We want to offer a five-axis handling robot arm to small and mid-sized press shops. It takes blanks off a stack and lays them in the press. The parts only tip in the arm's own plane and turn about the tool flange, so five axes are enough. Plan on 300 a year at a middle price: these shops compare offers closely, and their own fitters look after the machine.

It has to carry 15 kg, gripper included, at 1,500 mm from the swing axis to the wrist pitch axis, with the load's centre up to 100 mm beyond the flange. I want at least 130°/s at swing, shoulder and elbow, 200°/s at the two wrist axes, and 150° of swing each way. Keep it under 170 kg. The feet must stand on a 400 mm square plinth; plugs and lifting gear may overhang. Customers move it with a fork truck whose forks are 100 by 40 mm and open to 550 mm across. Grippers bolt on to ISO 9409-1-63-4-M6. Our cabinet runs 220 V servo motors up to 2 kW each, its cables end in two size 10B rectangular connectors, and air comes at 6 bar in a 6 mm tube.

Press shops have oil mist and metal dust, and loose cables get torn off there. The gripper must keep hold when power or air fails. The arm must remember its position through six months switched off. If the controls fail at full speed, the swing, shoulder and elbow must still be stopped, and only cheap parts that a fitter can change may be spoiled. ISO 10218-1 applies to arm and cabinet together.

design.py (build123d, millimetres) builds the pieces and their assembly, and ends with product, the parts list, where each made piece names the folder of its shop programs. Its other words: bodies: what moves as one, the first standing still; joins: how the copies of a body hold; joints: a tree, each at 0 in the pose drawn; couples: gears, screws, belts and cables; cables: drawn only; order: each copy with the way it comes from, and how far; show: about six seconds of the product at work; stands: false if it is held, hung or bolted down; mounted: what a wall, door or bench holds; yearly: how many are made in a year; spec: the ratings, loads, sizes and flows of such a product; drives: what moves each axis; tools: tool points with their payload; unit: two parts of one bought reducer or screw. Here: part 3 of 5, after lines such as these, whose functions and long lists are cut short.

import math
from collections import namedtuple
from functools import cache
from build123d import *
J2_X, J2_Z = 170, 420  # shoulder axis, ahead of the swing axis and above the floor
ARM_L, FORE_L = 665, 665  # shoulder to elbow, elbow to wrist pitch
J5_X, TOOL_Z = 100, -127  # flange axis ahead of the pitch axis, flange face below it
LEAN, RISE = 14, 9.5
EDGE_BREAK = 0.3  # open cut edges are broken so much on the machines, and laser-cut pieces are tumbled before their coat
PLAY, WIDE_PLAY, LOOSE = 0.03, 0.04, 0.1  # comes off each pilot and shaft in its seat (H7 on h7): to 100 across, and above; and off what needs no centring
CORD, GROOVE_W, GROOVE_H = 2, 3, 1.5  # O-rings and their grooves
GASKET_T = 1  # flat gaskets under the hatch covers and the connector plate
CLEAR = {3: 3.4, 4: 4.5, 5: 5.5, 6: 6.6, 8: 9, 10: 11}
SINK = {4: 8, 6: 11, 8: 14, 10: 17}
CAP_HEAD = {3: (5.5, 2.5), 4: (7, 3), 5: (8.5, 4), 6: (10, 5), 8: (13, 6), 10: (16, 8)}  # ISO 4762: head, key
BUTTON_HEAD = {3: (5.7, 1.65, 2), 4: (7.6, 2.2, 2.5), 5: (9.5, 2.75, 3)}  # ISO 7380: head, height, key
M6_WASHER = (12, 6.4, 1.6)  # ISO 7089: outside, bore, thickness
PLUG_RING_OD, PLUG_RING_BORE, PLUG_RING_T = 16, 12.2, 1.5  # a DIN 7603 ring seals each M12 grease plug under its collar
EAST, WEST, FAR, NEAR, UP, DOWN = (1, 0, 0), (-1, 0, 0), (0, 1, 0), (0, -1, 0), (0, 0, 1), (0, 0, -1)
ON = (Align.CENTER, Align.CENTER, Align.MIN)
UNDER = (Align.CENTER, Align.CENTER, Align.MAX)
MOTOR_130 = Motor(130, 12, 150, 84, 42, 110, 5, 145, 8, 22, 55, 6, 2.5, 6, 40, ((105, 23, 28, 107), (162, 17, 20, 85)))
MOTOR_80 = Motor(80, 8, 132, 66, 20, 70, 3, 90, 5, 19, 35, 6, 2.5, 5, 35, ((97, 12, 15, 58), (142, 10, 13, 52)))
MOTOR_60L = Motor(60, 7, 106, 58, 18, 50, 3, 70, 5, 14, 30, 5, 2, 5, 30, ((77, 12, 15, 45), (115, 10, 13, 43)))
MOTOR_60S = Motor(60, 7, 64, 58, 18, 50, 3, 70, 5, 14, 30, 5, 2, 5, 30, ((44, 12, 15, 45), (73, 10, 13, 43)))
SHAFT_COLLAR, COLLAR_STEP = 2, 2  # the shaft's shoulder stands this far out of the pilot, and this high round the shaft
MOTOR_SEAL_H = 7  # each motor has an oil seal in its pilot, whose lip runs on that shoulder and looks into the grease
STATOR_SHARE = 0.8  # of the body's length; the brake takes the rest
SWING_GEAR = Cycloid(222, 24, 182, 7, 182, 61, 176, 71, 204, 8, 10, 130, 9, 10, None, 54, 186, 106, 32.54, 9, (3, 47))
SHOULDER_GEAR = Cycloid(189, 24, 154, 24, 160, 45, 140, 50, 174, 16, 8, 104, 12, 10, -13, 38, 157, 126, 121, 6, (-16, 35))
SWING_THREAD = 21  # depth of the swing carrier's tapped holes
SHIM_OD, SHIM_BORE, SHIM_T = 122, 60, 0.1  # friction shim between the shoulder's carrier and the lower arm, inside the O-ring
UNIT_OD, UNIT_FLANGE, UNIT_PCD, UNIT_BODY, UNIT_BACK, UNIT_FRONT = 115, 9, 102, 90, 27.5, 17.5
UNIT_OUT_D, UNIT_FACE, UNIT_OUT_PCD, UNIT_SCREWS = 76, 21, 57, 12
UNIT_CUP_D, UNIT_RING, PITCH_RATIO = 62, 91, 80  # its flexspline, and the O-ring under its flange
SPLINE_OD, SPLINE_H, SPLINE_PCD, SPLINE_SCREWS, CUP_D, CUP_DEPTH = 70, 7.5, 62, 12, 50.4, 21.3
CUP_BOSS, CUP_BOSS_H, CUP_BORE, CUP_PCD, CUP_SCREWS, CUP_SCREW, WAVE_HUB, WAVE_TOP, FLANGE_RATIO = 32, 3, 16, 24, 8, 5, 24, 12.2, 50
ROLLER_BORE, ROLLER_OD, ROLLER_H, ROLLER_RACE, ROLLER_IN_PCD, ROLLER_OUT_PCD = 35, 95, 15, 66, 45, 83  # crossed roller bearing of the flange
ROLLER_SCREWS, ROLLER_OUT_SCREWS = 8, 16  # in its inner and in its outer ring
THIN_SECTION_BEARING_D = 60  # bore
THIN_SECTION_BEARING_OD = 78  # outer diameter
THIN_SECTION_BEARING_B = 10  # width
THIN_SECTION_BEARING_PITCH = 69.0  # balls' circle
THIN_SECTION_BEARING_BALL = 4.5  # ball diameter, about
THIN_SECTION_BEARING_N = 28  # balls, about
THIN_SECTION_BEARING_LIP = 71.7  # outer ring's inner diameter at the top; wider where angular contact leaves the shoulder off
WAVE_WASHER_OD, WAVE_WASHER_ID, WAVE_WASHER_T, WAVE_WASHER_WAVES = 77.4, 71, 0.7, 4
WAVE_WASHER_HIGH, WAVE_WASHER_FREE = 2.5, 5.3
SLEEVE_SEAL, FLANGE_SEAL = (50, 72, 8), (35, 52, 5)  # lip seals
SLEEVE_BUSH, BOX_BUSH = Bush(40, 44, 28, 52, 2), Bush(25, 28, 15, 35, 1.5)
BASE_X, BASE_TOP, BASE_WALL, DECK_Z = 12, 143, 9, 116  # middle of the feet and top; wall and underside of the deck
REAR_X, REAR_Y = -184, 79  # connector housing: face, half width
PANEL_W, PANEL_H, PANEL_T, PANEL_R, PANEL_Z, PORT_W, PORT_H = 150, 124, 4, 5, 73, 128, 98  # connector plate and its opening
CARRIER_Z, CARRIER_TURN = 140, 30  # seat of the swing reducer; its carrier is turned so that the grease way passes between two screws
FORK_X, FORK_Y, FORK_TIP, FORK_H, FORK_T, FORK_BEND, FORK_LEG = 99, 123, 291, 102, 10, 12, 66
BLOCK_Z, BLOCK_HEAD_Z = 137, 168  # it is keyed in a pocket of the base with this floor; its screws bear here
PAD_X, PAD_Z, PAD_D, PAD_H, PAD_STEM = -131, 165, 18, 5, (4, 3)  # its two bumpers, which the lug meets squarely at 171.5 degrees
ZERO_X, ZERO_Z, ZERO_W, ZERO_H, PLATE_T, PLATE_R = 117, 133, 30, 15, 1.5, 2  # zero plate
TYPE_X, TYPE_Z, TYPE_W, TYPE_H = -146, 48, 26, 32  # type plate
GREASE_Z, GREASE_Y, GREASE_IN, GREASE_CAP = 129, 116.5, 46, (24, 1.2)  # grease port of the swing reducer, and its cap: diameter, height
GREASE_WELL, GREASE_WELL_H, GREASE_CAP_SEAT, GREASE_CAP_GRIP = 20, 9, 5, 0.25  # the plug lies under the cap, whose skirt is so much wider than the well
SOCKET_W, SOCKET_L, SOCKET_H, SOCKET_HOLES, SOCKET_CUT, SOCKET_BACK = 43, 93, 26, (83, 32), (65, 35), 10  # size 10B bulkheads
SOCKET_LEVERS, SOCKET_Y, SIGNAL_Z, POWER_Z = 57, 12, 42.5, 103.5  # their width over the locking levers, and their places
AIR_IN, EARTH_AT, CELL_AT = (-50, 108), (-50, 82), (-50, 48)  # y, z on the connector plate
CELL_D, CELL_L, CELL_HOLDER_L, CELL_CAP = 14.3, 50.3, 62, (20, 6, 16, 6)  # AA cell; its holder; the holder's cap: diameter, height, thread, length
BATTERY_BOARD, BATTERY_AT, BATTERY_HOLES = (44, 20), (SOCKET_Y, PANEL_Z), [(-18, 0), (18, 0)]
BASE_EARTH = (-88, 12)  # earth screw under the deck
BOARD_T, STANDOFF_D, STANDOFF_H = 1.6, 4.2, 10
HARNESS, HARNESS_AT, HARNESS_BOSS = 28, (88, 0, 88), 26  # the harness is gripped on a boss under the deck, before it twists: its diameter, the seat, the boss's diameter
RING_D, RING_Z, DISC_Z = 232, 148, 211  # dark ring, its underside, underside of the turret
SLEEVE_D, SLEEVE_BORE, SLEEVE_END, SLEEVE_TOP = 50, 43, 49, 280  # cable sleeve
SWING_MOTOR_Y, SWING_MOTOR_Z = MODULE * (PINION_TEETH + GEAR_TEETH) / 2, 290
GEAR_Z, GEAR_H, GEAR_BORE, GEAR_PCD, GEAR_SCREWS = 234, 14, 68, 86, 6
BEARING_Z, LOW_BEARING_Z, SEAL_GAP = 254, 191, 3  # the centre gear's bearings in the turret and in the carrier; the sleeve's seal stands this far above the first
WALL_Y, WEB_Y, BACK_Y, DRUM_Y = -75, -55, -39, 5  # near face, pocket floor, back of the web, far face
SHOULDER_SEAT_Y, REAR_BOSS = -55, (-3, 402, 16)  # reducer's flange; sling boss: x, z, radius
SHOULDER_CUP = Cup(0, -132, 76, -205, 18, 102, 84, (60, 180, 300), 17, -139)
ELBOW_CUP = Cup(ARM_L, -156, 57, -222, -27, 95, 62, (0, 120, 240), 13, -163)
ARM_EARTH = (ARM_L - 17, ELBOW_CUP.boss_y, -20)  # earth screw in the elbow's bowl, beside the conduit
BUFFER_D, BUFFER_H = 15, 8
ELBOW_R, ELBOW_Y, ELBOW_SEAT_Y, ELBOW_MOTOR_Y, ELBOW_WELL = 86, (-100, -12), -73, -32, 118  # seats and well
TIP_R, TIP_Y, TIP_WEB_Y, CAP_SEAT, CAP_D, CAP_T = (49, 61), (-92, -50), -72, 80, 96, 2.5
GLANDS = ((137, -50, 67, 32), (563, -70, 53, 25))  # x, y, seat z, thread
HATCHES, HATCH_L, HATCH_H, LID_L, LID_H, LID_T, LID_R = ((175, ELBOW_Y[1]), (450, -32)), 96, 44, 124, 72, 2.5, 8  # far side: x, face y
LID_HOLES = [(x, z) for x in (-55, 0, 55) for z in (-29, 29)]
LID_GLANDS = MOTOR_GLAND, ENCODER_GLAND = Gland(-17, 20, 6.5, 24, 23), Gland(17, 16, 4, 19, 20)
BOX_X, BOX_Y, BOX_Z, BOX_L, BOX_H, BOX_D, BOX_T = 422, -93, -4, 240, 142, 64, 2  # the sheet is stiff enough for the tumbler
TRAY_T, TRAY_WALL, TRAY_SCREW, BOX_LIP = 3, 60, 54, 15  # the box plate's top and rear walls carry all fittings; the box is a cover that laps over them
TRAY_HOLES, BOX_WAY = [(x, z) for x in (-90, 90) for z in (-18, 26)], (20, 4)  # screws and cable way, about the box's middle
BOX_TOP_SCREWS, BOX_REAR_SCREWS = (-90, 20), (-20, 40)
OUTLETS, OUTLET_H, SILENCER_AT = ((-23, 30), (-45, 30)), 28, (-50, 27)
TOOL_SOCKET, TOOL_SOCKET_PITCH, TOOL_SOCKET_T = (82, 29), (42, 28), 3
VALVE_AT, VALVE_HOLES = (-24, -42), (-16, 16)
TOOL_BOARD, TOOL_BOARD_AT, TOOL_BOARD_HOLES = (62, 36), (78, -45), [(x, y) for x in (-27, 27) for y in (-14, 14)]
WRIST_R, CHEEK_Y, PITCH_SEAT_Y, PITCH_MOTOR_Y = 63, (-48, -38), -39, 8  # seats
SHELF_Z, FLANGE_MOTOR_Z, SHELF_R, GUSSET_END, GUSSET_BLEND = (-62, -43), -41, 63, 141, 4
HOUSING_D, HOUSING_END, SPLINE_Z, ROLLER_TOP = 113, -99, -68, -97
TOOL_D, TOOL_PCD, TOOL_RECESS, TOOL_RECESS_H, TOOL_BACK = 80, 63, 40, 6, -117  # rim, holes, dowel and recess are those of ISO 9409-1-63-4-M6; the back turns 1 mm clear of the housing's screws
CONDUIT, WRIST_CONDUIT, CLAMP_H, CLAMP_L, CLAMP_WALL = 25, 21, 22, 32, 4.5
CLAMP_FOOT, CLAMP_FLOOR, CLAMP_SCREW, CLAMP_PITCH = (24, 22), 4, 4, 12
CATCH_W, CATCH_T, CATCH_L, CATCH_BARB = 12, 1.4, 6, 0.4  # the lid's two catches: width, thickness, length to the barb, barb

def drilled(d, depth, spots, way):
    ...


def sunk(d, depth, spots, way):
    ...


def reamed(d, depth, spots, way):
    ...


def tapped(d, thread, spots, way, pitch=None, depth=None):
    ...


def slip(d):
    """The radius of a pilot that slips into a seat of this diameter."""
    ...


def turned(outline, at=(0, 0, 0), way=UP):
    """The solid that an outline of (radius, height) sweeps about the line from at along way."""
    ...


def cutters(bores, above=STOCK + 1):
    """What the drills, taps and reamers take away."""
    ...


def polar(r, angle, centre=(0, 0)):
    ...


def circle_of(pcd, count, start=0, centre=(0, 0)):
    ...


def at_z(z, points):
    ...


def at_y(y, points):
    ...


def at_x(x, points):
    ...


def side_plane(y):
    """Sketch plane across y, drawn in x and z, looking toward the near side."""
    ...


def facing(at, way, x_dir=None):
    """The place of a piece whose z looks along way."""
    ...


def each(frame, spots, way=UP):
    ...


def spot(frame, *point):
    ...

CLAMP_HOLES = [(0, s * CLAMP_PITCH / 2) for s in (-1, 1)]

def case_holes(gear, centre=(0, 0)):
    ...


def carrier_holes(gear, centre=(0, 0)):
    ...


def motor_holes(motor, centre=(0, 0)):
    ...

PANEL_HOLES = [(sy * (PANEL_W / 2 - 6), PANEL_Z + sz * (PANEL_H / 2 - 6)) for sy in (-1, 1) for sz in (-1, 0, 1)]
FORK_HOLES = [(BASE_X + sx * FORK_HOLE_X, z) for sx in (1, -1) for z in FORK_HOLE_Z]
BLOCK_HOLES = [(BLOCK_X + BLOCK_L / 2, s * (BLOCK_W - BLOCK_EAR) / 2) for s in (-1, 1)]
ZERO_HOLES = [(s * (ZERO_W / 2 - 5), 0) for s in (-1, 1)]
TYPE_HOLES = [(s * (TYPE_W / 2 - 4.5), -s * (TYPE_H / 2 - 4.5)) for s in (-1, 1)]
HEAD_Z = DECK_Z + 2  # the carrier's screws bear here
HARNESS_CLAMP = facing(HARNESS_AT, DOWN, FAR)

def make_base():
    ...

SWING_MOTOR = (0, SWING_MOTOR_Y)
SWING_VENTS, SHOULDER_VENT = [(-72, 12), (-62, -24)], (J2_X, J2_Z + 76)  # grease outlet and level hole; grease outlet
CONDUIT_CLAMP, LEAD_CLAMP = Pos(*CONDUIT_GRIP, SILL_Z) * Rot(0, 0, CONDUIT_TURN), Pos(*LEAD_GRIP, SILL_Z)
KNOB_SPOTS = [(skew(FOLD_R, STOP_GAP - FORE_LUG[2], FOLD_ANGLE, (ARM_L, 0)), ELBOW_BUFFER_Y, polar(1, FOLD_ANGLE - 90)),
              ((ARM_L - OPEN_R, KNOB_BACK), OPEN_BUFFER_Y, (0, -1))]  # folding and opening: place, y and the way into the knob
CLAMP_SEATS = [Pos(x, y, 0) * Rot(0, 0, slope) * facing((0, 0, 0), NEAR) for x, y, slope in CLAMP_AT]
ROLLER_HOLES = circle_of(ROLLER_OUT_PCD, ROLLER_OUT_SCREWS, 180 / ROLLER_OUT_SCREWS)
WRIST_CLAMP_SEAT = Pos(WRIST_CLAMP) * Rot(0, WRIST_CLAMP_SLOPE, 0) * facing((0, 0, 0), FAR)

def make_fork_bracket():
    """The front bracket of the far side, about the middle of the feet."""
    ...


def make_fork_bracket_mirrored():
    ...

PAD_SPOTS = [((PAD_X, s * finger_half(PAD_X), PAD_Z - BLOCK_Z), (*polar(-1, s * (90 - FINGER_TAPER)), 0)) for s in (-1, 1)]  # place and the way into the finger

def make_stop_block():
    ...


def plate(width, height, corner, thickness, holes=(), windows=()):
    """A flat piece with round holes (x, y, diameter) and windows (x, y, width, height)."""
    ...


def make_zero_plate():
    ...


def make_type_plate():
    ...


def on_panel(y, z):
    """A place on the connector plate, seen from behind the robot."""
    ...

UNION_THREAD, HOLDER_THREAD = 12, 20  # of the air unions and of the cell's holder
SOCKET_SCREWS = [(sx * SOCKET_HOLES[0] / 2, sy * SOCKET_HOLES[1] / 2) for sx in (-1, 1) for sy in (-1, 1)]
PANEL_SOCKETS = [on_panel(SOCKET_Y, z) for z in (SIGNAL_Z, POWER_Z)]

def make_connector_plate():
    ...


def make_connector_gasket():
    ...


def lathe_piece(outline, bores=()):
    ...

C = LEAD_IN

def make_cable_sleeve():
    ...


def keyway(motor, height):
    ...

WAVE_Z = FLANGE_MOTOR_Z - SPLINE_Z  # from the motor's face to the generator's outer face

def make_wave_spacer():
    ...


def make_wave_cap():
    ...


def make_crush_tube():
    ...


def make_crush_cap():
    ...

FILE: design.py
ROLLER_END, CUP_Z = ROLLER_TOP - ROLLER_H, SPLINE_Z - CUP_DEPTH
TOOL_NECK = 54  # it bears on the inner ring
TOOL_OUTSIDE = [(TOOL_D / 2 - 1, TOOL_Z), (TOOL_D / 2, TOOL_Z + 1), (TOOL_D / 2, TOOL_BACK - C), (TOOL_D / 2 - C, TOOL_BACK), (TOOL_NECK / 2, TOOL_BACK),
                (TOOL_NECK / 2, ROLLER_END - EDGE_BREAK), (TOOL_NECK / 2 - EDGE_BREAK, ROLLER_END), (slip(ROLLER_BORE), ROLLER_END), (slip(ROLLER_BORE), CUP_Z - 1),
                (ROLLER_BORE / 2 - 0.6, CUP_Z), (slip(CUP_BORE), CUP_Z), (slip(CUP_BORE), CUP_Z + 2), (CUP_BORE / 2 - C, CUP_Z + 2.5)]
TOOL_INSIDE = [(TOOL_RECESS / 2 + C, TOOL_Z), (TOOL_RECESS / 2, TOOL_Z + C), (TOOL_RECESS / 2, TOOL_Z + TOOL_RECESS_H)]
TOOL_BORES = [sunk(SINK[4], TOOL_BACK - TOOL_Z + 1, at_z(TOOL_Z, ROLLER_HOLES), UP),  # notches in the rim, for the housing's screws
              tapped(6, TOOL_BACK - TOOL_Z + 2, at_z(TOOL_Z, circle_of(TOOL_PCD, 4, 45)), UP), reamed(6, TOOL_BACK - TOOL_Z + 1, [(TOOL_PCD / 2, 0, TOOL_Z)], UP),
              tapped(4, 6.6, at_z(ROLLER_END, circle_of(ROLLER_IN_PCD, ROLLER_SCREWS, 22.5)), DOWN, depth=7.8), tapped(CUP_SCREW, 11.5, at_z(CUP_Z, circle_of(CUP_PCD, CUP_SCREWS)), DOWN)]


def make_tool_flange():
    return lathe_piece(TOOL_OUTSIDE + [(0, CUP_Z + 2.5), (0, TOOL_Z + TOOL_RECESS_H)] + TOOL_INSIDE[::-1], TOOL_BORES)


WASHER_T, LOCK_WASHER_T, CLAMP_RING_D = 3, 0.5, CUP_BOSS + 4
WASHER_HOLES = [(0, 0, CUP_BORE - 4)] + [(x, y, CLEAR[CUP_SCREW]) for x, y in circle_of(CUP_PCD, CUP_SCREWS)]


def make_clamp_ring():
    with BuildPart() as ring:
        Cylinder(CLAMP_RING_D / 2, WASHER_T, align=ON)
        for x, y, d in WASHER_HOLES:
            with Locations((x, y)):
                Hole(d / 2)
    return ring.part


# ================================================================ sheet pieces of the forearm
LID_CUTS = [(x, y, CLEAR[4]) for x, y in LID_HOLES]
ELBOW_LID_CUTS = LID_CUTS + [(g.x, 0, g.thread + 0.2) for g in LID_GLANDS]


def make_forearm_cover():
    return plate(LID_L, LID_H, LID_R, LID_T, LID_CUTS)


def make_elbow_cover():
    return plate(LID_L, LID_H, LID_R, LID_T, ELBOW_LID_CUTS)


@cache
def make_cover_gasket():
    return plate(LID_L, LID_H, LID_R, GASKET_T, LID_CUTS, [(0, 0, HATCH_L, HATCH_H)])


# The box lies with its mouth on z = 0, x along the forearm and y up.
BOX_R, BOX_GAP, BOX_RELIEF = BOX_T, 0.5, 1  # the folded corners keep a gap and a relief
SOCKET_STUDS = [(TOOL_SOCKET[0] + u * TOOL_SOCKET_PITCH[0] / 2, TOOL_SOCKET[1] + v * TOOL_SOCKET_PITCH[1] / 2) for u in (-1, 1) for v in (-1, 1)]  # screws from inside, under dome nuts
BOX_TOP_CUTS, BOX_REAR_CUTS = ([(u, TRAY_SCREW, CLEAR[3]) for u in places] for places in (BOX_TOP_SCREWS, BOX_REAR_SCREWS))


def wall_holes(top, rear, x, y, t):
    """Holes through the top wall, whose outside lies at y, and through the rear wall, at -x."""
    hole = lambda d, at, way: turned([(0, -1), (d / 2, -1), (d / 2, t + 0.5), (0, t + 0.5)], at, way)
    return [hole(d, (u, y, z), NEAR) for u, z, d in top] + [hole(d, (-x, u, z), EAST) for u, z, d in rear]


def folded(plane, half, height, t, length):
    """A bend of radius t and its wall: the outer corner lies at (half, 0), and the wall rises along the sketch's y."""
    with BuildPart() as wall:
        with BuildSketch(plane):
            with Locations((half - 2 * t, 2 * t)):
                Rectangle(2 * t, 2 * t, align=(Align.MIN, Align.MAX))
                Circle(2 * t, mode=Mode.INTERSECT)
                Circle(t, mode=Mode.SUBTRACT)
            with Locations((half - t, 2 * t)):
                Rectangle(t, height - 2 * t, align=(Align.MIN, Align.MIN))
        extrude(amount=length / 2, both=True)
    return wall.part


def make_box():
    edge = BOX_R + BOX_T
    with BuildPart() as box:
        with Locations((0, 0, BOX_D)):
            Box(BOX_L - 2 * edge, BOX_H - 2 * edge, BOX_T, align=UNDER)
        ends = BOX_H - 2 * (BOX_T + BOX_GAP)
        for out, half, length, full, height in ((EAST, BOX_L / 2, BOX_H, ends, BOX_D), (WEST, BOX_L / 2, BOX_H, ends, BOX_LIP), (NEAR, BOX_H / 2, BOX_L, BOX_L, BOX_D), (FAR, BOX_H / 2, BOX_L, BOX_L, BOX_LIP)):
            plane = Plane(origin=(0, 0, BOX_D), x_dir=out, z_dir=Vector(out).cross(Vector(DOWN)))
            add(folded(plane, half, height, BOX_T, length - 2 * edge))
            with BuildSketch(plane):  # the walls reach on to close the corners
                with Locations((half - BOX_T, edge + BOX_RELIEF)):
                    Rectangle(BOX_T, height - edge - BOX_RELIEF, align=(Align.MIN, Align.MIN))
            extrude(amount=full / 2, both=True)
        add(wall_holes(BOX_TOP_CUTS, BOX_REAR_CUTS, BOX_L / 2, BOX_H / 2, BOX_T), mode=Mode.SUBTRACT)
    return box.part


TRAY_X, TRAY_Y = BOX_L / 2 - BOX_T, BOX_H / 2 - BOX_T  # outside of the walls
TRAY_FLOOR = 2 * TRAY_T - TRAY_X, TRAY_X - BOX_GAP, BOX_GAP - TRAY_Y, TRAY_Y - 2 * TRAY_T
TRAY_CUTS = [(x, y, CLEAR[5]) for x, y in TRAY_HOLES] + [(*BOX_WAY, BOX_BUSH.flange + 2)]
TRAY_TOP_CUTS = [*[(x, z, UNION_THREAD + 0.2) for x, z in OUTLETS], (*TOOL_SOCKET, 21), *[(x, z, CLEAR[4]) for x, z in SOCKET_STUDS]]
TRAY_REAR_CUTS, TRAY_REAR_END = [(*SILENCER_AT, UNION_THREAD + 0.2)], TRAY_Y - TRAY_T - BOX_GAP
TRAY_STANDOFFS = [(TOOL_BOARD_AT[0] + x, TOOL_BOARD_AT[1] + y) for x, y in TOOL_BOARD_HOLES]
VALVE_SCREWS = [(VALVE_AT[0] + x, VALVE_AT[1] - 8) for x in VALVE_HOLES]
TRAY_BORES = [tapped(3, TRAY_T + 1, at_z(TRAY_T, VALVE_SCREWS), DOWN), drilled(STANDOFF_D, TRAY_T + 1, at_z(TRAY_T, TRAY_STANDOFFS), DOWN),
              tapped(3, TRAY_T + 1, [(x, TRAY_Y, TRAY_SCREW) for x in BOX_TOP_SCREWS], NEAR), tapped(3, TRAY_T + 1, [(-TRAY_X, y, TRAY_SCREW) for y in BOX_REAR_SCREWS], EAST)]


def make_box_plate():
    x0, x1, y0, y1 = TRAY_FLOOR
    with BuildPart() as tray:
        with BuildSketch():
            Polygon((x0, y0), (x1, y0), (x1, y1), (x0, y1), align=None)
            for x, y, d in TRAY_CUTS:
                with Locations((x, y)):
                    Circle(d / 2, mode=Mode.SUBTRACT)
        extrude(amount=TRAY_T)
        add(folded(Plane(origin=((x0 + x1) / 2, 0, 0), x_dir=FAR, z_dir=EAST), TRAY_Y, TRAY_WALL, TRAY_T, x1 - x0))
        add(folded(Plane(origin=(0, (y0 + y1) / 2, 0), x_dir=WEST, z_dir=FAR), TRAY_X, TRAY_WALL, TRAY_T, y1 - y0))
        with BuildSketch(Plane.XY.offset(TRAY_WALL)):  # the walls reach on to close their corner
            with Locations((-TRAY_X, TRAY_Y)):
                Rectangle(3 * TRAY_T, TRAY_T, align=(Align.MIN, Align.MAX))
            with Locations((-TRAY_X, TRAY_REAR_END)):
                Rectangle(TRAY_T, 3 * TRAY_T, align=(Align.MIN, Align.MAX))
        extrude(amount=2 * TRAY_T + BOX_RELIEF - TRAY_WALL)
        add(wall_holes(TRAY_TOP_CUTS, TRAY_REAR_CUTS, TRAY_X, TRAY_Y, TRAY_T), mode=Mode.SUBTRACT)
        add(cutters(TRAY_BORES, 1), mode=Mode.SUBTRACT)
    return tray.part


# ================================================================ bought parts, drawn to their outer sizes
def through(d, spots, z0, z1):
    return [turned([(0, z0), (d / 2, z0), (d / 2, z1), (0, z1)], (x, y, 0)) for x, y in spots]


def ring_groove(bore, z, way=DOWN):
    """The groove of an O-ring in the face at z."""
    r = (bore + CORD) / 2
    return turned([(r - GROOVE_W / 2, 0), (r + GROOVE_W / 2, 0), (r + GROOVE_W / 2, GROOVE_H), (r - GROOVE_W / 2, GROOVE_H)], (0, 0, z), way)


def motor_ring(motor):
    return motor.pilot + 3


def rotor_outline(motor, gap):
    """Shaft, magnets, brake disc and encoder disc; with a gap, the room that they turn in."""
    r, core, end = motor.shaft / 2 + COLLAR_STEP + gap, 0.24 * motor.frame + gap, -motor.body - motor.cap
    levels = [(r, motor.spigot + SHAFT_COLLAR), (r, -0.16 * motor.body + gap), (core, -0.16 * motor.body + gap), (core, -0.66 * motor.body - gap), (r, -0.66 * motor.body - gap),
              (r, -0.84 * motor.body + gap), (core, -0.84 * motor.body + gap), (core, -0.89 * motor.body - gap), (r, -0.89 * motor.body - gap), (r, end + 9 + gap), (core, end + 9 + gap), (core, end + 7 - gap)]
    return [(0, levels[0][1]), *levels, (0, levels[-1][1])]


def motor_section(motor):
    frame, side = motor.frame, 0.58 * motor.frame
    with BuildSketch() as section:
        Rectangle(frame, side)
        Rectangle(side, frame)
        Circle((motor.pcd - CAP_HEAD[motor.screw][0]) / 2 - 1.5)
        for turn in (0, 90) if frame > 100 else ():  # cooling grooves
            with Locations([Rot(0, 0, turn) * Pos(s * frame / 2, y) for s in (-1, 1) for y in (-31, -24, 24, 31)]):
                Rectangle(5, 3, mode=Mode.SUBTRACT)
    return section.face()


def socket_ends(socket):
    """How far from the motor's axis the plug's nut begins and the socket ends."""
    _, _, d, reach = socket
    return reach - 0.8 * d, reach - 0.35 * d


def motor_socket(socket):
    place, thread, _, _ = socket
    return turned([(0, 0), (thread / 2, 0), (thread / 2, socket_ends(socket)[1]), (0, socket_ends(socket)[1])], (0, 0, -place), EAST)


@cache
def make_stator(motor):
    with BuildPart() as case:
        with BuildSketch() as face:
            Rectangle(motor.frame, motor.frame)
            chamfer(face.vertices(), 0.07 * motor.frame)
        extrude(amount=-motor.flange)
        extrude(motor_section(motor), amount=STATOR_SHARE * motor.body, dir=DOWN)
        add(turned([(0, 0), (slip(motor.pilot), 0), (slip(motor.pilot), motor.spigot - C), (motor.pilot / 2 - C, motor.spigot), (0, motor.spigot)]))
        add(motor_socket(motor.sockets[0]))
        add(turned(rotor_outline(motor, 0.5)), mode=Mode.SUBTRACT)
        add(through(CLEAR[motor.screw], motor_holes(motor), -motor.flange, 0), mode=Mode.SUBTRACT)
        add(through(motor.seal, [(0, 0)], motor.spigot - MOTOR_SEAL_H, motor.spigot), mode=Mode.SUBTRACT)
        add(ring_groove(motor_ring(motor), 0), mode=Mode.SUBTRACT)
    return case.part


@cache
def make_motor_seal(motor):
    return make_lip_seal(motor.shaft + 2 * COLLAR_STEP, motor.seal, MOTOR_SEAL_H)


@cache
def make_brake(motor):
    start, r = -STATOR_SHARE * motor.body, motor.cap_d / 2
    with BuildPart() as brake:
        extrude(motor_section(motor).moved(Pos(0, 0, start - 0.6)), amount=motor.body + start - 0.6, dir=DOWN)
        add(turned([(0, start), (r, start), (r, start - 1), (0, start - 1)]))
        add(turned(rotor_outline(motor, 0.5)), mode=Mode.SUBTRACT)
    return brake.part


@cache
def make_encoder(motor):
    r, end = motor.cap_d / 2, -motor.body - motor.cap
    with BuildPart() as encoder:
        add(turned([(0, -motor.body), (r, -motor.body), (r, end + 2), (r - 2, end), (0, end)]))
        add(motor_socket(motor.sockets[1]))
        add(turned(rotor_outline(motor, 0.5)), mode=Mode.SUBTRACT)
    return encoder.part


@cache
def make_motor_plug(socket):
    _, thread, d, reach = socket
    start, end = socket_ends(socket)
    return lathe_piece([(thread / 2, 0), (d / 2, 0), (d / 2, reach - start - 1), (d / 2 - 1, reach - start), (0, reach - start), (0, end - start), (thread / 2, end - start)])


@cache
def make_rotor(motor):
    r = slip(motor.shaft)
    with BuildPart() as rotor:
        add(turned(rotor_outline(motor, 0)))
        add(turned([(0, 0), (r, 0), (r, motor.length - C), (r - C, motor.length), (0, motor.length)]))
        with BuildSketch(Plane.YZ.offset(motor.shaft / 2 + motor.key_h)):  # parallel key DIN 6885 A, fitted by the motor's maker
            with Locations((0, 0.64 * motor.length)):
                SlotOverall(0.6 * motor.length, motor.key - PLAY, rotation=90)
        extrude(amount=-motor.key)
        add(through(motor.end_screw, [(0, 0)], motor.length - 19, motor.length), mode=Mode.SUBTRACT)
    return rotor.part


def case_bore(gear):
    return gear.carrier / 2 + 0.4


def ball_circle(gear):
    return case_bore(gear) - 0.8 * gear.ball


@cache
def make_main_bearing(gear):
    """Outer ring and balls of one angular contact row, about the balls' plane."""
    r, ball, out = ball_circle(gear), gear.ball, case_bore(gear)
    with BuildPart() as bearing:
        add(turned([(r + 0.4 * ball, -0.7 * ball), (out, -0.7 * ball), (out, 0.7 * ball), (r + 0.4 * ball, 0.7 * ball)]))
        with PolarLocations(r, int(4 * r / ball)):
            Sphere(ball / 2)
    return bearing.part


@cache
def make_reducer_case(gear):
    inner, pilot, body = case_bore(gear), slip(gear.pilot), gear.body / 2
    with BuildPart() as case:
        add(turned([(inner, -gear.back), (pilot - C, -gear.back), (pilot, C - gear.back), (pilot, 0), (gear.od / 2, 0), (gear.od / 2, gear.flange), (body, gear.flange), (body, gear.front), (inner, gear.front)]))
        add(through(CLEAR[gear.screw] if gear is SWING_GEAR else gear.screw, case_holes(gear), 0, gear.flange), mode=Mode.SUBTRACT)
        add(ring_groove(gear.seat_ring, 0, UP), mode=Mode.SUBTRACT)
    return case.part


@cache
def make_reducer_carrier(gear):
    r, bore = slip(gear.carrier), gear.bore / 2
    with BuildPart() as carrier:
        add(turned([(bore, 1 - gear.back), (r, 1 - gear.back), (r, gear.face - C), (r - C, gear.face), (bore, gear.face)]))
        add(ring_groove(gear.face_ring, gear.face), mode=Mode.SUBTRACT)
        race, half = ball_circle(gear) - 0.25 * gear.ball, 0.7 * gear.ball + 0.4
        for z in gear.rows:
            add(turned([(race, z - half), (r + 1, z - half), (r + 1, z + half), (race, z + half)]), mode=Mode.SUBTRACT)
            with Locations((0, 0, z)):
                Torus(ball_circle(gear), 0.52 * gear.ball, mode=Mode.SUBTRACT)
        if gear is SWING_GEAR:
            add(through(gear.out_screw, carrier_holes(gear), gear.face - SWING_THREAD, gear.face), mode=Mode.SUBTRACT)
            add(through(THIN_SECTION_BEARING_OD, [(0, 0)], -gear.back, DISC_Z - LOW_BEARING_Z), mode=Mode.SUBTRACT)  # seat of the centre gear's lower bearing
            add(through(SLEEVE_SEAL[1], [(0, 0)], 0, DISC_Z - LOW_BEARING_Z + 2), mode=Mode.SUBTRACT)
            add(through(8, [polar(GREASE_IN, CARRIER_TURN + 90)], -gear.back, gear.face), mode=Mode.SUBTRACT)  # grease way
        else:
            add(through(CLEAR[gear.out_screw], carrier_holes(gear), -gear.back, gear.face), mode=Mode.SUBTRACT)
            add(through(SINK[gear.out_screw], carrier_holes(gear), -gear.back, gear.head), mode=Mode.SUBTRACT)
    return carrier.part


def make_swing_input():
    """The swing reducer's hollow input gear; its flange's upper face lies on z = 0."""
    r, bore, journal = slip(GEAR_BORE), SLEEVE_D / 2 + 1.5, THIN_SECTION_BEARING_D / 2
    seat, end = BEARING_Z - GEAR_Z, LOW_BEARING_Z - GEAR_Z
    low, top = end + THIN_SECTION_BEARING_B, seat + THIN_SECTION_BEARING_B
    with BuildPart() as gear:
        add(turned([(bore, end), (journal, end), (journal, low), (r - 1.5, low), (r - 1.5, low + 1.5), (r, low + 3), (r, -12), (50, -12), (50, 0), (r, 0), (r, GEAR_H), (r - 1.5, GEAR_H + 1.5), (r - 1.5, seat),
                    (journal, seat), (journal, top), (bore, top)]))
        add(through(6, circle_of(GEAR_PCD, GEAR_SCREWS), -12, 0), mode=Mode.SUBTRACT)
    return gear.part


def make_input_gear(sizes, motor):
    hub, hub_l, teeth, teeth_l = sizes
    with BuildPart() as gear:
        add(turned([(motor.shaft / 2, 0), (hub / 2, 0), (hub / 2, hub_l), (teeth / 2, hub_l + 3), (teeth / 2, hub_l + teeth_l), (CLEAR[motor.end_screw] / 2, hub_l + teeth_l),
                    (CLEAR[motor.end_screw] / 2, hub_l - 1), (motor.shaft / 2, hub_l - 1)]))
        add(keyway(motor, hub_l - 3), mode=Mode.SUBTRACT)
    return gear.part


def make_unit_housing():
    """Circular spline, and outer ring of the output's bearing."""
    r, room, spline = slip(UNIT_BODY), UNIT_OUT_D / 2 + 0.45, UNIT_CUP_D / 2 + 0.25
    with BuildPart() as case:
        add(turned([(spline, -UNIT_BACK), (r - C, -UNIT_BACK), (r, C - UNIT_BACK), (r, 0), (UNIT_OD / 2, 0), (UNIT_OD / 2, UNIT_FLANGE), (r, UNIT_FLANGE), (r, UNIT_FRONT), (room, UNIT_FRONT), (room, 2), (spline, 2)]))
        add(through(CLEAR[4], circle_of(UNIT_PCD, UNIT_SCREWS), 0, UNIT_FLANGE), mode=Mode.SUBTRACT)
        add(ring_groove(UNIT_RING, 0, UP), mode=Mode.SUBTRACT)
    return case.part


def make_unit_output():
    """Flexspline, on the closed output flange."""
    r, cup = slip(UNIT_OUT_D), UNIT_CUP_D / 2
    with BuildPart() as disc:
        add(turned([(cup - 0.8, -UNIT_BACK), (cup, -UNIT_BACK), (cup, 2.3), (r, 2.3), (r, UNIT_FACE - C), (r - C, UNIT_FACE), (0, UNIT_FACE), (0, 5), (cup - 0.8, 5)]))
        add(through(4, circle_of(UNIT_OUT_PCD, UNIT_SCREWS), UNIT_FACE - 10, UNIT_FACE), mode=Mode.SUBTRACT)
    return disc.part


def make_circular_spline():
    with BuildPart() as ring:
        Cylinder(slip(SPLINE_OD), SPLINE_H, align=ON)
        chamfer(ring.edges().filter_by(GeomType.CIRCLE), C)
        Hole(CUP_D / 2 + 0.25)
        with PolarLocations(SPLINE_PCD / 2, SPLINE_SCREWS):
            Hole(CLEAR[3] / 2)
    return ring.part


def make_flexspline():
    r, low, boss = CUP_D / 2, -CUP_DEPTH, CUP_BOSS / 2
    with BuildPart() as cup:
        add(turned([(CUP_BORE / 2, low), (boss, low), (boss, low + 0.6), (r - 2, low + 0.6), (r, low + 2.6), (r, SPLINE_H), (r - 0.8, SPLINE_H), (r - 0.8, low + 3), (r - 2.4, low + 1.4),
                    (boss, low + 1.4), (boss, low + CUP_BOSS_H), (CUP_BORE / 2, low + CUP_BOSS_H)]))
        add(through(CLEAR[CUP_SCREW], circle_of(CUP_PCD, CUP_SCREWS), low, low + CUP_BOSS_H), mode=Mode.SUBTRACT)
    return cup.part


SET_SCREW_Z, SET_SCREW_WAYS = (SPLINE_H + WAVE_TOP) / 2, (FAR, WEST)


def make_wave_generator(cup_d, set_screws=()):
    bore, r = MOTOR_60S.shaft / 2, cup_d / 2 - 1.05
    with BuildPart() as cam:
        add(turned([(bore, 0), (r, 0), (r, SPLINE_H - 0.3), (r - 1.5, SPLINE_H - 0.3), (r - 1.5, 4), (r - 5, 4), (r - 5, SPLINE_H - 0.3), (WAVE_HUB / 2, SPLINE_H - 0.3), (WAVE_HUB / 2, WAVE_TOP), (bore, WAVE_TOP)]))
        add(keyway(MOTOR_60S, WAVE_TOP), mode=Mode.SUBTRACT)
        for way in set_screws:
            add(turned([(0, 0), (1.5, 0), (1.5, WAVE_HUB), (0, WAVE_HUB)], (0, 0, SET_SCREW_Z), way), mode=Mode.SUBTRACT)
    return cam.part


ROLLER_SINK = 4.4


def make_roller_outer():
    r = ROLLER_RACE / 2 + 0.3
    with BuildPart() as ring:
        add(turned([(r, 0), (slip(ROLLER_OD), 0), (slip(ROLLER_OD), ROLLER_H), (r, ROLLER_H), (r, 11.5), (r + 4, 7.5), (r, 3.5)]))
        add(through(CLEAR[4], ROLLER_HOLES, 0, ROLLER_H), mode=Mode.SUBTRACT)
    return ring.part


def make_roller_inner():
    r, spots = ROLLER_RACE / 2 - 0.3, circle_of(ROLLER_IN_PCD, ROLLER_SCREWS, 22.5)
    with BuildPart() as ring:
        add(turned([(ROLLER_BORE / 2, 0), (r, 0), (r, 3.1), (r + 4.4, 7.5), (r, 11.9), (r, ROLLER_H), (ROLLER_BORE / 2, ROLLER_H)]))
        add(through(CLEAR[4], spots, 0, ROLLER_H), mode=Mode.SUBTRACT)
        add(through(SINK[4], spots, ROLLER_H - ROLLER_SINK, ROLLER_H), mode=Mode.SUBTRACT)
    return ring.part


def thin_section_bearing_helper(bore, outer, lip):  # a ring with the balls' groove; lip is the diameter next to the balls at the top
    with BuildPart() as ring:
        with BuildSketch(Plane.XZ):
            with Locations(((bore + outer) / 4, THIN_SECTION_BEARING_B / 2)):
                Rectangle((outer - bore) / 2, THIN_SECTION_BEARING_B)
            chamfer(vertices(), THIN_SECTION_BEARING_B * 0.04)
            with Locations((THIN_SECTION_BEARING_PITCH / 2, THIN_SECTION_BEARING_B / 2)):
                Circle(THIN_SECTION_BEARING_BALL * 0.52, mode=Mode.SUBTRACT)
                Rectangle(lip - THIN_SECTION_BEARING_PITCH, THIN_SECTION_BEARING_B / 2, align=(Align.CENTER, Align.MIN), mode=Mode.SUBTRACT)
        revolve(axis=Axis.Z)
    return ring.part


def make_thin_section_bearing_outer_ring():
    return thin_section_bearing_helper(THIN_SECTION_BEARING_PITCH + THIN_SECTION_BEARING_BALL * 0.6, THIN_SECTION_BEARING_OD, THIN_SECTION_BEARING_LIP)


def make_thin_section_bearing_inner_ring():
    return thin_section_bearing_helper(THIN_SECTION_BEARING_D, THIN_SECTION_BEARING_PITCH - THIN_SECTION_BEARING_BALL * 0.6, THIN_SECTION_BEARING_PITCH + THIN_SECTION_BEARING_BALL * 0.6)


def make_thin_section_bearing_balls():
    with BuildPart() as balls:
        with BuildSketch(Plane.XZ):  # the cage, open towards the bottom
            with Locations((THIN_SECTION_BEARING_PITCH / 2, THIN_SECTION_BEARING_B / 2 + THIN_SECTION_BEARING_BALL * 0.2)):
                Rectangle(THIN_SECTION_BEARING_BALL * 0.35, THIN_SECTION_BEARING_BALL * 0.8)
        revolve(axis=Axis.Z)
        with Locations((0, 0, THIN_SECTION_BEARING_B / 2)):
            with PolarLocations(THIN_SECTION_BEARING_PITCH / 2, THIN_SECTION_BEARING_N):
                Sphere(THIN_SECTION_BEARING_BALL / 2)
    return balls.part


def make_wave_washer():
    wave, turns = (WAVE_WASHER_HIGH - WAVE_WASHER_T) / 2, range(0, 360, 10)
    edges = [Edge.make_spline([(*polar(d / 2, a), wave + polar(wave, WAVE_WASHER_WAVES * a)[0]) for a in turns], periodic=True) for d in (WAVE_WASHER_ID, WAVE_WASHER_OD)]
    with BuildPart() as washer:
        extrude(Face.make_surface_from_curves(*edges), amount=WAVE_WASHER_T, dir=UP)
    return washer.part


def make_lip_seal(bore, outside, h):
    return lathe_piece([(bore / 2 + 1, 0), (outside / 2, 0), (outside / 2, h), (outside / 2 - 2, h), (outside / 2 - 2, 1.5), (bore / 2 + 3, 1.5), (bore / 2 + 2.5, h - 1), (bore / 2, h - 2)])


def make_o_ring(bore):
    with BuildPart() as ring:
        Torus((bore + CORD) / 2, CORD / 2)
    return ring.part


def hexagon(across, z0, z1):
    return Solid.extrude(Face(Wire.make_polygon([(*polar(across / math.sqrt(3), 60 * k), z0) for k in range(6)])), (0, 0, z1 - z0))


def headed(outline, key, top, depth):
    with BuildPart() as screw:
        add(turned(outline))
        add(hexagon(key, top - depth, top), mode=Mode.SUBTRACT)
    return screw.part


def shank(d, length):
    return [(0, -length), (0.44 * d, -length), (d / 2, 0.06 * d - length), (d / 2, 0)]


@cache
def make_cap_screw(d, length):
    head, key = CAP_HEAD[d]
    return headed(shank(d, length) + [(head / 2, 0), (head / 2, 0.9 * d), (head / 2 - 0.1 * d, d), (0, d)], key, d, 0.55 * d)


@cache
def make_button_screw(d, length):
    head, h, key = BUTTON_HEAD[d]
    return headed(shank(d, length) + [(head / 2, 0), (head / 2, 0.15 * h), (0.45 * head, 0.4 * h), (0.36 * head, 0.75 * h), (0.24 * head, h), (0, h)], key, h, 0.6 * h)


def make_set_screw():
    return headed(shank(3, 5) + [(0, 0)], 1.5, 0, 2)


def make_plug(d, collar, h, key):
    return headed(shank(d, 12) + [(collar / 2, 0), (collar / 2, h - C), (collar / 2 - C, h), (0, h)], key, h, 7)


def make_plug_ring():
    return lathe_piece([(PLUG_RING_BORE / 2, 0), (PLUG_RING_OD / 2, 0), (PLUG_RING_OD / 2, PLUG_RING_T), (PLUG_RING_BORE / 2, PLUG_RING_T)])


@cache
def make_taper_plug():
    return headed(shank(10, 8) + [(0, 0)], 5, 0, 4)


def make_nut(d, across, h):
    with BuildPart() as nut:
        add(hexagon(across, 0, h))
        Hole(d / 2)
    return nut.part


def make_dome_nut():
    """DIN 1587 M4."""
    across, hex_h, h, dome, thread = 7, 3.2, 8, 6.5, 5.5
    with BuildPart() as nut:
        Cylinder(dome / 2, h, align=ON)
        fillet(nut.edges().sort_by(Axis.Z)[-1], 0.48 * dome)
        add(hexagon(across, 0, hex_h))
        Cylinder(2, thread, align=ON, mode=Mode.SUBTRACT)
    return nut.part


def make_lock_washer():
    return lathe_piece([(2.15, 0), (4, 0), (4, LOCK_WASHER_T), (2.15, LOCK_WASHER_T)])


def make_washer():
    outside, bore, t = M6_WASHER
    return lathe_piece([(bore / 2, 0), (outside / 2, 0), (outside / 2, t), (bore / 2, t)])


def make_friction_shim():
    holes = drilled(CLEAR[SHOULDER_GEAR.out_screw], SHIM_T + 1, at_z(SHIM_T, carrier_holes(SHOULDER_GEAR)), DOWN)
    return lathe_piece([(SHIM_BORE / 2, 0), (SHIM_OD / 2, 0), (SHIM_OD / 2, SHIM_T), (SHIM_BORE / 2, SHIM_T)], [holes])


def make_end_washer():
    return lathe_piece([(CLEAR[6] / 2, 0), (15, 0), (15, WASHER_T), (CLEAR[6] / 2, WASHER_T)])

def make_standoff():
    return lathe_piece([(1.5, 0), (STANDOFF_D / 2, 0), (STANDOFF_D / 2, STANDOFF_H), (1.5, STANDOFF_H)])


def make_buffer(d, h):
    return lathe_piece(shank(6, 10) + [(d / 2, 0), (d / 2, h - 2), (d / 2 - 2, h), (0, h)])


def make_swing_bumper():
    stem, length = PAD_STEM
    return lathe_piece(shank(stem + 0.3, length) + [(PAD_D / 2, 0), (PAD_D / 2, PAD_H - 1), (PAD_D / 2 - 1, PAD_H), (0, PAD_H)])


def make_grease_cap():
    (d, h), r = GREASE_CAP, (GREASE_WELL + GREASE_CAP_GRIP) / 2
    return lathe_piece([(r - 1.2, -GREASE_CAP_SEAT), (r - C, -GREASE_CAP_SEAT), (r, 1 - GREASE_CAP_SEAT), (r, 0), (d / 2, 0), (d / 2, h - C), (d / 2 - C, h), (0, h), (0, 0), (r - 1.2, 0)])


CELL_TOP = 2 - CELL_CAP[3]  # the holder's flange lies on z = 0, and the cap's contact bears on the cell here


def make_cell_holder():
    r, bore, thread, floor = HOLDER_THREAD / 2, CELL_D / 2 + 0.35, CELL_CAP[2] / 2, CELL_TOP - CELL_L
    return lathe_piece([(0, -CELL_HOLDER_L), (r - 1, -CELL_HOLDER_L), (r - 1, -12), (r, -11), (r, 0), (r + 2, 0), (r + 2, 2), (thread, 2), (thread, CELL_TOP - 2), (bore, CELL_TOP - 2), (bore, floor - 5),
                        (3, floor - 5), (2, floor), (0, floor)])


def make_cell_cap():
    d, h, thread, length = CELL_CAP
    with BuildPart() as cap:
        add(turned(shank(thread, length) + [(d / 2, 0), (d / 2, h - 1), (d / 2 - 1, h), (0, h)]))
        with Locations((0, 0, h)):  # coin slot
            Box(d - 4, 2, 2, align=UNDER, mode=Mode.SUBTRACT)
    return cap.part


def make_cell():
    r, top = CELL_D / 2, CELL_L - 1.2
    return lathe_piece([(0, 0), (r - 0.4, 0), (r, 0.5), (r, top - 0.5), (r - 0.4, top), (2.55, top), (2.55, CELL_L), (0, CELL_L)])


def make_bush(bush):
    bore, r, t = bush.bore / 2, bush.od / 2, bush.flange_t
    return lathe_piece([(bore, -bush.seat), (r - 0.35 * t, -bush.seat), (r, 0.6 * t - bush.seat), (r, 0), (bush.flange / 2, 0), (bush.flange / 2, t), (bore + 0.3 * t, t), (bore, 0.7 * t)])


TERMINAL_T, TERMINAL_L, TERMINAL_BARREL = 0.8, 12, 4


def make_ring_terminal():
    with BuildPart() as terminal:
        with BuildSketch():
            Circle(4.25)
            Rectangle(TERMINAL_L - 4, TERMINAL_BARREL - 1, align=(Align.MIN, Align.CENTER))
            Circle(2.15, mode=Mode.SUBTRACT)
        extrude(amount=TERMINAL_T)
        with BuildSketch(Plane.YZ.offset(TERMINAL_L)):
            with Locations((0, TERMINAL_BARREL / 2)):
                Circle(TERMINAL_BARREL / 2)
                Circle(TERMINAL_BARREL / 2 - TERMINAL_T, mode=Mode.SUBTRACT)
        extrude(amount=-5)
    return terminal.part


def clamp_shell(conduit):
    """The ribbed ring round the conduit, which is parted into clamp and lid at the conduit's middle."""
    r, bore, rib = conduit / 2 + CLAMP_WALL, conduit / 2 + 0.2, CLAMP_L / 5
    ribs = [p for k in range(1, 5) for p in ((r, rib * k - 0.6), (r - 0.8, rib * k), (r, rib * k + 0.6))]
    return turned([(bore, 0), (r, 0), *ribs, (r, CLAMP_L), (bore, CLAMP_L)], (-CLAMP_L / 2, 0, CLAMP_H), EAST)


def catch_outline(conduit, side, play=0):
    """Across one of the lid's catches; with play, the room that the clamp leaves it."""
    out, barb = conduit / 2 + CLAMP_WALL, CLAMP_H - CATCH_L
    inner = out - CATCH_T
    points = [(out + 9 * play, CLAMP_H + 2), (inner - play, CLAMP_H + 2), (inner - play, barb), (inner - CATCH_BARB - 2 * play, barb), (inner - 2 * play, barb - 2 - 9 * play), (out + 9 * play, barb - 2 - 9 * play)]
    return [(side * y, z) for y, z in points][::side]


@cache
def make_conduit_clamp(conduit):
    with BuildPart() as clamp:
        Box(*CLAMP_FOOT, CLAMP_H, align=ON)
        add(turned([(0, 0), (conduit / 2 + 1, 0), (conduit / 2 + 1, CLAMP_L), (0, CLAMP_L)], (-CLAMP_L / 2, 0, CLAMP_H), EAST), mode=Mode.SUBTRACT)
        add(clamp_shell(conduit))
        split(bisect_by=Plane.XY.offset(CLAMP_H), keep=Keep.BOTTOM)
        with BuildSketch(Plane.YZ):
            for side in (-1, 1):
                Polygon(*catch_outline(conduit, side, LOOSE), align=None)
        extrude(amount=CATCH_W / 2 + 2 * LOOSE, both=True, mode=Mode.SUBTRACT)
        add(through(CLEAR[CLAMP_SCREW], CLAMP_HOLES, 0, CLAMP_FLOOR), mode=Mode.SUBTRACT)
        add(through(SINK[CLAMP_SCREW], CLAMP_HOLES, CLAMP_FLOOR, CLAMP_H), mode=Mode.SUBTRACT)
    return clamp.part


@cache
def make_clamp_lid(conduit):
    with BuildPart() as lid:
        add(clamp_shell(conduit))
        split(bisect_by=Plane.XY.offset(CLAMP_H), keep=Keep.TOP)
        with BuildSketch(Plane.YZ):
            for side in (-1, 1):
                Polygon(*catch_outline(conduit, side), align=None)
        extrude(amount=CATCH_W / 2, both=True)
    return lid.part


def make_gland(thread, bore, across, height, length):
    with BuildPart() as gland:
        add(turned([(0, -length), (thread / 2, -length), (thread / 2, 0), (across / 2 - 1, 0), (across / 2 - 1, height - 0.14 * across), (across / 2 - 0.14 * across, height), (0, height)]))
        add(hexagon(across, 0, 0.25 * height))
        add(hexagon(across, 0.4 * height, 0.72 * height))
        Hole(bore / 2 + 0.2)
    return gland.part


def make_union(length):
    with BuildPart() as union:
        add(turned([(0, -12), (UNION_THREAD / 2, -12), (UNION_THREAD / 2, 0), (8.4, 0), (8.4, length - 3), (6.5, length - 2), (6.5, length), (0, length)]))
        add(hexagon(17, 0, 5))
        Hole(3.1)
    return union.part


def make_silencer():
    return lathe_piece([(3.1, -12), (UNION_THREAD / 2, -12), (UNION_THREAD / 2, 0), (13, 0), (13, 89), (12, 90), (0, 90), (0, 80), (3.1, 80)])


def make_tool_socket():
    with BuildPart() as socket:
        add(plate(TOOL_SOCKET_PITCH[0] + 9, TOOL_SOCKET_PITCH[1] + 9, 4, TOOL_SOCKET_T, [(x - TOOL_SOCKET[0], y - TOOL_SOCKET[1], CLEAR[4]) for x, y in SOCKET_STUDS]))
        add(turned([(0, -12), (10, -12), (10, 0), (13, 0), (13, 14), (10.5, 14), (10.5, 6), (0, 6)]))
    return socket.part


def make_base_socket():
    length, half, reach = SOCKET_CUT[0] + 8, SOCKET_LEVERS / 2, SOCKET_L / 2 + 2.5
    with BuildPart() as socket:
        add(plate(SOCKET_L, SOCKET_W, 4, 4, [(x, y, CLEAR[4]) for x, y in SOCKET_SCREWS]))
        with BuildSketch():
            RectangleRounded(length, SOCKET_W - 2, 5)
        extrude(amount=SOCKET_H)
        for s in (-1, 1):  # two locking levers on their pegs, shut
            add(turned([(0, -half), (3.5, -half), (3.5, half), (0, half)], (s * 14, 0, 11), FAR))
            for y in (half, 2 - half):
                with BuildSketch(side_plane(y)):
                    Polygon(*[(s * x, z) for x, z in ((9, 6), (19, 6), (reach, SOCKET_H - 6), (reach, SOCKET_H), (22, SOCKET_H), (9, 15))][::s], align=None)
                extrude(amount=2)
            with Locations((s * (reach - 1.5), 0, SOCKET_H - 3)):
                Box(3, SOCKET_LEVERS, 6)
        with BuildSketch(Plane.XY.offset(SOCKET_H)):
            RectangleRounded(*SOCKET_CUT, 3)
        extrude(amount=-10, mode=Mode.SUBTRACT)
        with BuildSketch():
            RectangleRounded(SOCKET_CUT[0] - 1, SOCKET_CUT[1] - 1, 2)
        extrude(amount=-SOCKET_BACK)
    return socket.part


VALVE_H, VALVE_PORTS, VALVE_EXHAUST = 18, (-9.5, 9.5), -25
VALVE_COIL, VALVE_SUPPLY = 46, (12, 28)  # middle of each coil; x and z of the supply's mouth


def make_valve():
    """The supply is open to one outlet, and the other outlet to the exhaust. A detent keeps the spool where the last pulse left it,
    and the non-return valve in the supply's elbow keeps the pressure, so the grip outlasts a loss of power or air."""
    (low, high), (mouth, level), mid = VALVE_PORTS, VALVE_SUPPLY, VALVE_H / 2
    with BuildPart() as valve:
        Box(64, 27, VALVE_H, align=ON)
        with Locations((-VALVE_COIL, 0, 0), (VALVE_COIL, 0, 0)):
            Box(28, 22, VALVE_H + 4, align=ON)
        Cylinder(6.5, level + 7, align=ON)
        for at, way, length in [*[((x, 13, mid), FAR, 5) for x in VALVE_PORTS], ((VALVE_EXHAUST, 0, VALVE_H - 0.5), UP, 5), ((0, 0, level), EAST, mouth)]:
            add(turned([(3.1, 0), (6, 0), (6, length), (3.1, length)], at, way))
        for at, way, length in [*[((x, -2, mid), FAR, 16) for x in VALVE_PORTS], ((VALVE_EXHAUST, 0, VALVE_H), DOWN, mid + 1), ((VALVE_EXHAUST - 2, 0, mid), EAST, 4 + low - VALVE_EXHAUST),
                                ((-2, 0, mid), EAST, 4 + high), ((0, 0, level + 1), DOWN, level - mid + 2), ((-1, 0, level), EAST, mouth)]:
            add(turned([(0, 0), (2.25, 0), (2.25, length), (0, length)], at, way), mode=Mode.SUBTRACT)
        add(through(CLEAR[3], [(x - VALVE_AT[0], y - VALVE_AT[1]) for x, y in VALVE_SCREWS], 0, VALVE_H), mode=Mode.SUBTRACT)
    return valve.part


# ================================================================ places
WORLD = Location()
ARM = Pos(J2_X, 0, J2_Z) * Rot(0, -90 - LEAN, 0)
FORE = Pos(spot(ARM, ARM_L, 0, 0)) * Rot(0, -RISE, 0)
WRIST = FORE * Pos(FORE_L, 0, 0)
TOOL = WRIST * Pos(J5_X, 0, 0)
FEET = Pos(BASE_X, 0, 0)
PANEL_SEAT = facing((REAR_X, 0, PANEL_Z), WEST, NEAR)
PANEL = PANEL_SEAT * Pos(0, 0, GASKET_T)
BATTERY = PANEL * facing((*on_panel(*BATTERY_AT), PANEL_T - STANDOFF_H), DOWN)
CELL_HOLDER = PANEL * Pos(*on_panel(*CELL_AT), PANEL_T)
BOX = FORE * facing((BOX_X, BOX_Y, BOX_Z), NEAR)
LID_SEATS = [FORE * facing((x, y, 0), FAR) for x, y in HATCHES]
LIDS = [seat * Pos(0, 0, GASKET_T) for seat in LID_SEATS]
SWING_UNIT, SWING_OUT = facing((0, 0, DISC_Z), DOWN), facing((0, 0, DISC_Z), DOWN, (*polar(1, CARRIER_TURN), 0))
CENTRE_GEAR = facing((0, 0, GEAR_Z), UP, FAR)
SHOULDER_UNIT, SHOULDER_OUT = facing((J2_X, SHOULDER_SEAT_Y, J2_Z), NEAR), ARM * facing((0, SHOULDER_SEAT_Y, 0), NEAR)
ELBOW_UNIT, ELBOW_OUT = FORE * facing((0, ELBOW_SEAT_Y, 0), NEAR), ARM * facing((ARM_L, ELBOW_SEAT_Y, 0), NEAR)
PITCH_UNIT = WRIST * facing((0, PITCH_SEAT_Y, 0), NEAR)
CUP_SET, ROLLERS = TOOL * Pos(0, 0, SPLINE_Z), TOOL * Pos(0, 0, ROLLER_END)
M1 = facing((*SWING_MOTOR, SWING_MOTOR_Z), DOWN, NEAR)
M2 = facing((J2_X, DRUM_Y, J2_Z), NEAR, DOWN)
M3 = FORE * facing((0, ELBOW_MOTOR_Y, 0), NEAR)
M4 = WRIST * facing((0, PITCH_MOTOR_Y, 0), NEAR)
M5 = TOOL * facing((0, 0, FLANGE_MOTOR_Z), DOWN, FAR)
MAIN_MOTORS, SMALL_MOTORS = [(M1, MOTOR_130), (M2, MOTOR_130)], [(M3, MOTOR_80), (M4, MOTOR_60L), (M5, MOTOR_60S)]
WAVES = [place * facing((0, 0, WAVE_Z), DOWN) for place in (M5, M4)]  # wave generators of flange and pitch
ARM_CLAMPS, WRIST_CLAMP_AT = [ARM * seat for seat in CLAMP_SEATS], WRIST * WRIST_CLAMP_SEAT
KNOB_BUMPERS = [ARM * facing((x, y, z), (-wx, 0, -wz), FAR) for (x, z), y, (wx, wz) in KNOB_SPOTS]
EARTH_SEATS = [PANEL * facing((*on_panel(*EARTH_AT), 0), DOWN, WEST), facing((*BASE_EARTH, HEAD_Z), DOWN, FAR), ARM * facing(ARM_EARTH, NEAR, WEST)]  # connector plate, base, lower arm
EARTHS = [seat * Pos(0, 0, LOCK_WASHER_T) for seat in EARTH_SEATS]
PLUG_SEATS = [facing((0, GREASE_WELL_H - GREASE_Y, GREASE_Z), NEAR), facing(*at_y(DRUM_Y, [SHOULDER_VENT]), FAR),
              *[ARM * facing((cup.x, cup.boss_y, 0), NEAR) for cup in (SHOULDER_CUP, ELBOW_CUP)]]  # base, turret, lower arm
PLUGS = [seat * Pos(0, 0, PLUG_RING_T) for seat in PLUG_SEATS]
WRIST_COVER = FORE * facing((FORE_L, TIP_Y[0], 0), NEAR)
GLAND_AT = [FORE * Pos(x, y, z) for x, y, z, _ in GLANDS]
BOX_SOCKET = BOX * facing((TOOL_SOCKET[0], TRAY_Y, TOOL_SOCKET[1]), FAR)
RING_SINK = GROOVE_H / 2  # an O-ring lies in the middle of its groove
NUT_H, HOLDER_NUT_H = 2.5, 3


def on_shaft(motor):
    return Pos(0, 0, motor.spigot + SHAFT_COLLAR)


def in_pilot(motor):
    return Pos(0, 0, motor.spigot - MOTOR_SEAL_H)


def clamp_screws(*places):
    return [p for place in places for p in each(place, at_z(CLAMP_FLOOR, CLAMP_HOLES))]


def on_socket(place, motor, which):
    return place * facing((socket_ends(motor.sockets[which])[0], 0, -motor.sockets[which][0]), EAST)


def motor_screws(place, motor):
    return each(place, at_z(-motor.flange, motor_holes(motor)), DOWN)


if __name__ == "__main__":
    cap, button = make_cap_screw, make_button_screw
    fork, fork_mirrored, union_nut = make_fork_bracket(), make_fork_bracket_mirrored(), make_nut(UNION_THREAD, 15, NUT_H)
    standoff, buffer, plug, bush = make_standoff(), make_buffer(BUFFER_D, BUFFER_H), make_plug(12, 17, 3, 6), make_bush(SLEEVE_BUSH)
    outlet, base_socket, clamp, plug_ring = make_union(OUTLET_H), make_base_socket(), make_conduit_clamp(CONDUIT), make_plug_ring()
    ring_130, dome_nut, set_screw = make_o_ring(motor_ring(MOTOR_130)), make_dome_nut(), make_set_screw()
    swing_bumper, washer, wave_spacer, wave_cap = make_swing_bumper(), make_washer(), make_wave_spacer(), make_wave_cap()
    crush_tube, crush_cap = make_crush_tube(), make_crush_cap()
    lock_washer, terminal, gear_bearings = make_lock_washer(), make_ring_terminal(), [Pos(0, 0, z) for z in (BEARING_Z, LOW_BEARING_Z)]
    inner_ring, balls, outer_ring = make_thin_section_bearing_inner_ring(), make_thin_section_bearing_balls(), make_thin_section_bearing_outer_ring()
    assembly = Compound(children=[
        WORLD * make_base(),  # Base-1
        Pos(0, 0, DECK_Z) * make_cable_sleeve(),  # Cable sleeve-1
        *[p * bush for p in (facing((0, 0, DECK_Z), DOWN), Pos(0, 0, SLEEVE_TOP))],  # Cable bush
        HARNESS_CLAMP * make_conduit_clamp(HARNESS),  # Harness clamp-1
        HARNESS_CLAMP * make_clamp_lid(HARNESS),  # Harness clamp lid-1
        *[p * button(CLAMP_SCREW, 12) for p in clamp_screws(HARNESS_CLAMP, CONDUIT_CLAMP, LEAD_CLAMP, *ARM_CLAMPS, WRIST_CLAMP_AT)],  # Clamp screw
        *[FEET * Rot(0, 0, a) * fork for a in (0, 180)],  # Fork bracket left
        *[FEET * Rot(0, 0, a) * fork_mirrored for a in (0, 180)],  # Fork bracket right
        *[p * cap(10, 25) for s in (-1, 1) for p in each(WORLD, at_y(s * (FORK_Y + FORK_T), FORK_HOLES), (0, s, 0))],  # Fork screw
        Pos(0, 0, BLOCK_Z) * make_stop_block(),  # Stop block-1
        *[p * cap(8, 45) for p in each(WORLD, at_z(BLOCK_HEAD_Z, BLOCK_HOLES))],  # Stop block screw
        *[Pos(0, 0, BLOCK_Z) * facing(at, tuple(-Vector(way)), UP) * swing_bumper for at, way in PAD_SPOTS],  # Swing bumper
        *[p * plug_ring for p in PLUG_SEATS],  # Plug sealing ring
        PLUGS[0] * plug,  # Base grease plug-1
        facing((0, -GREASE_Y, GREASE_Z), NEAR) * make_grease_cap(),  # Grease cap-1
        facing((ZERO_X, 0, ZERO_Z), EAST) * make_zero_plate(),  # Zero plate-1
        *[p * button(3, 6) for p in each(facing((ZERO_X, 0, ZERO_Z), EAST), at_z(PLATE_T, ZERO_HOLES))],  # Zero plate screw
        facing((TYPE_X, -REAR_Y, TYPE_Z), NEAR) * make_type_plate(),  # Type plate-1
        *[p * button(3, 6) for p in each(facing((TYPE_X, -REAR_Y, TYPE_Z), NEAR), at_z(PLATE_T, TYPE_HOLES))],  # Type plate screw
        PANEL_SEAT * make_connector_gasket(),  # Connector gasket-1
        PANEL * make_connector_plate(),  # Connector plate-1
        *[p * button(4, 12) for p in each(WORLD, at_x(REAR_X - GASKET_T - PANEL_T, PANEL_HOLES), WEST)],  # Connector plate screw
        PANEL * Pos(*PANEL_SOCKETS[0], PANEL_T) * base_socket,  # Signal socket-1
        PANEL * Pos(*PANEL_SOCKETS[1], PANEL_T) * make_base_socket(),  # Power socket-1
        *[p * cap(4, 8) for p in each(PANEL, at_z(PANEL_T + 4, [(x + u, y + v) for x, y in PANEL_SOCKETS for u, v in SOCKET_SCREWS]))],  # Socket screw
        PANEL * Pos(*on_panel(*AIR_IN), PANEL_T) * make_union(12),  # Air inlet-1
        PANEL * facing((*on_panel(*AIR_IN), 0), DOWN) * union_nut,  # Inlet nut-1
        PANEL * Pos(*on_panel(*EARTH_AT), PANEL_T) * button(4, 10),  # Earth stud-1
        *[p * lock_washer for p in EARTH_SEATS],  # Earth lock washer
        *[p * terminal for p in EARTHS],  # Earth terminal
        EARTHS[0] * Pos(0, 0, TERMINAL_T) * make_nut(4, 7, 3.2),  # Earth nut-1
        *[p * Pos(0, 0, TERMINAL_T) * button(4, 10) for p in EARTHS[1:]],  # Earth screw
        CELL_HOLDER * make_cell_holder(),  # Cell holder-1
        PANEL * facing((*on_panel(*CELL_AT), 0), DOWN, FAR) * make_nut(HOLDER_THREAD, 24, HOLDER_NUT_H),  # Cell holder nut-1
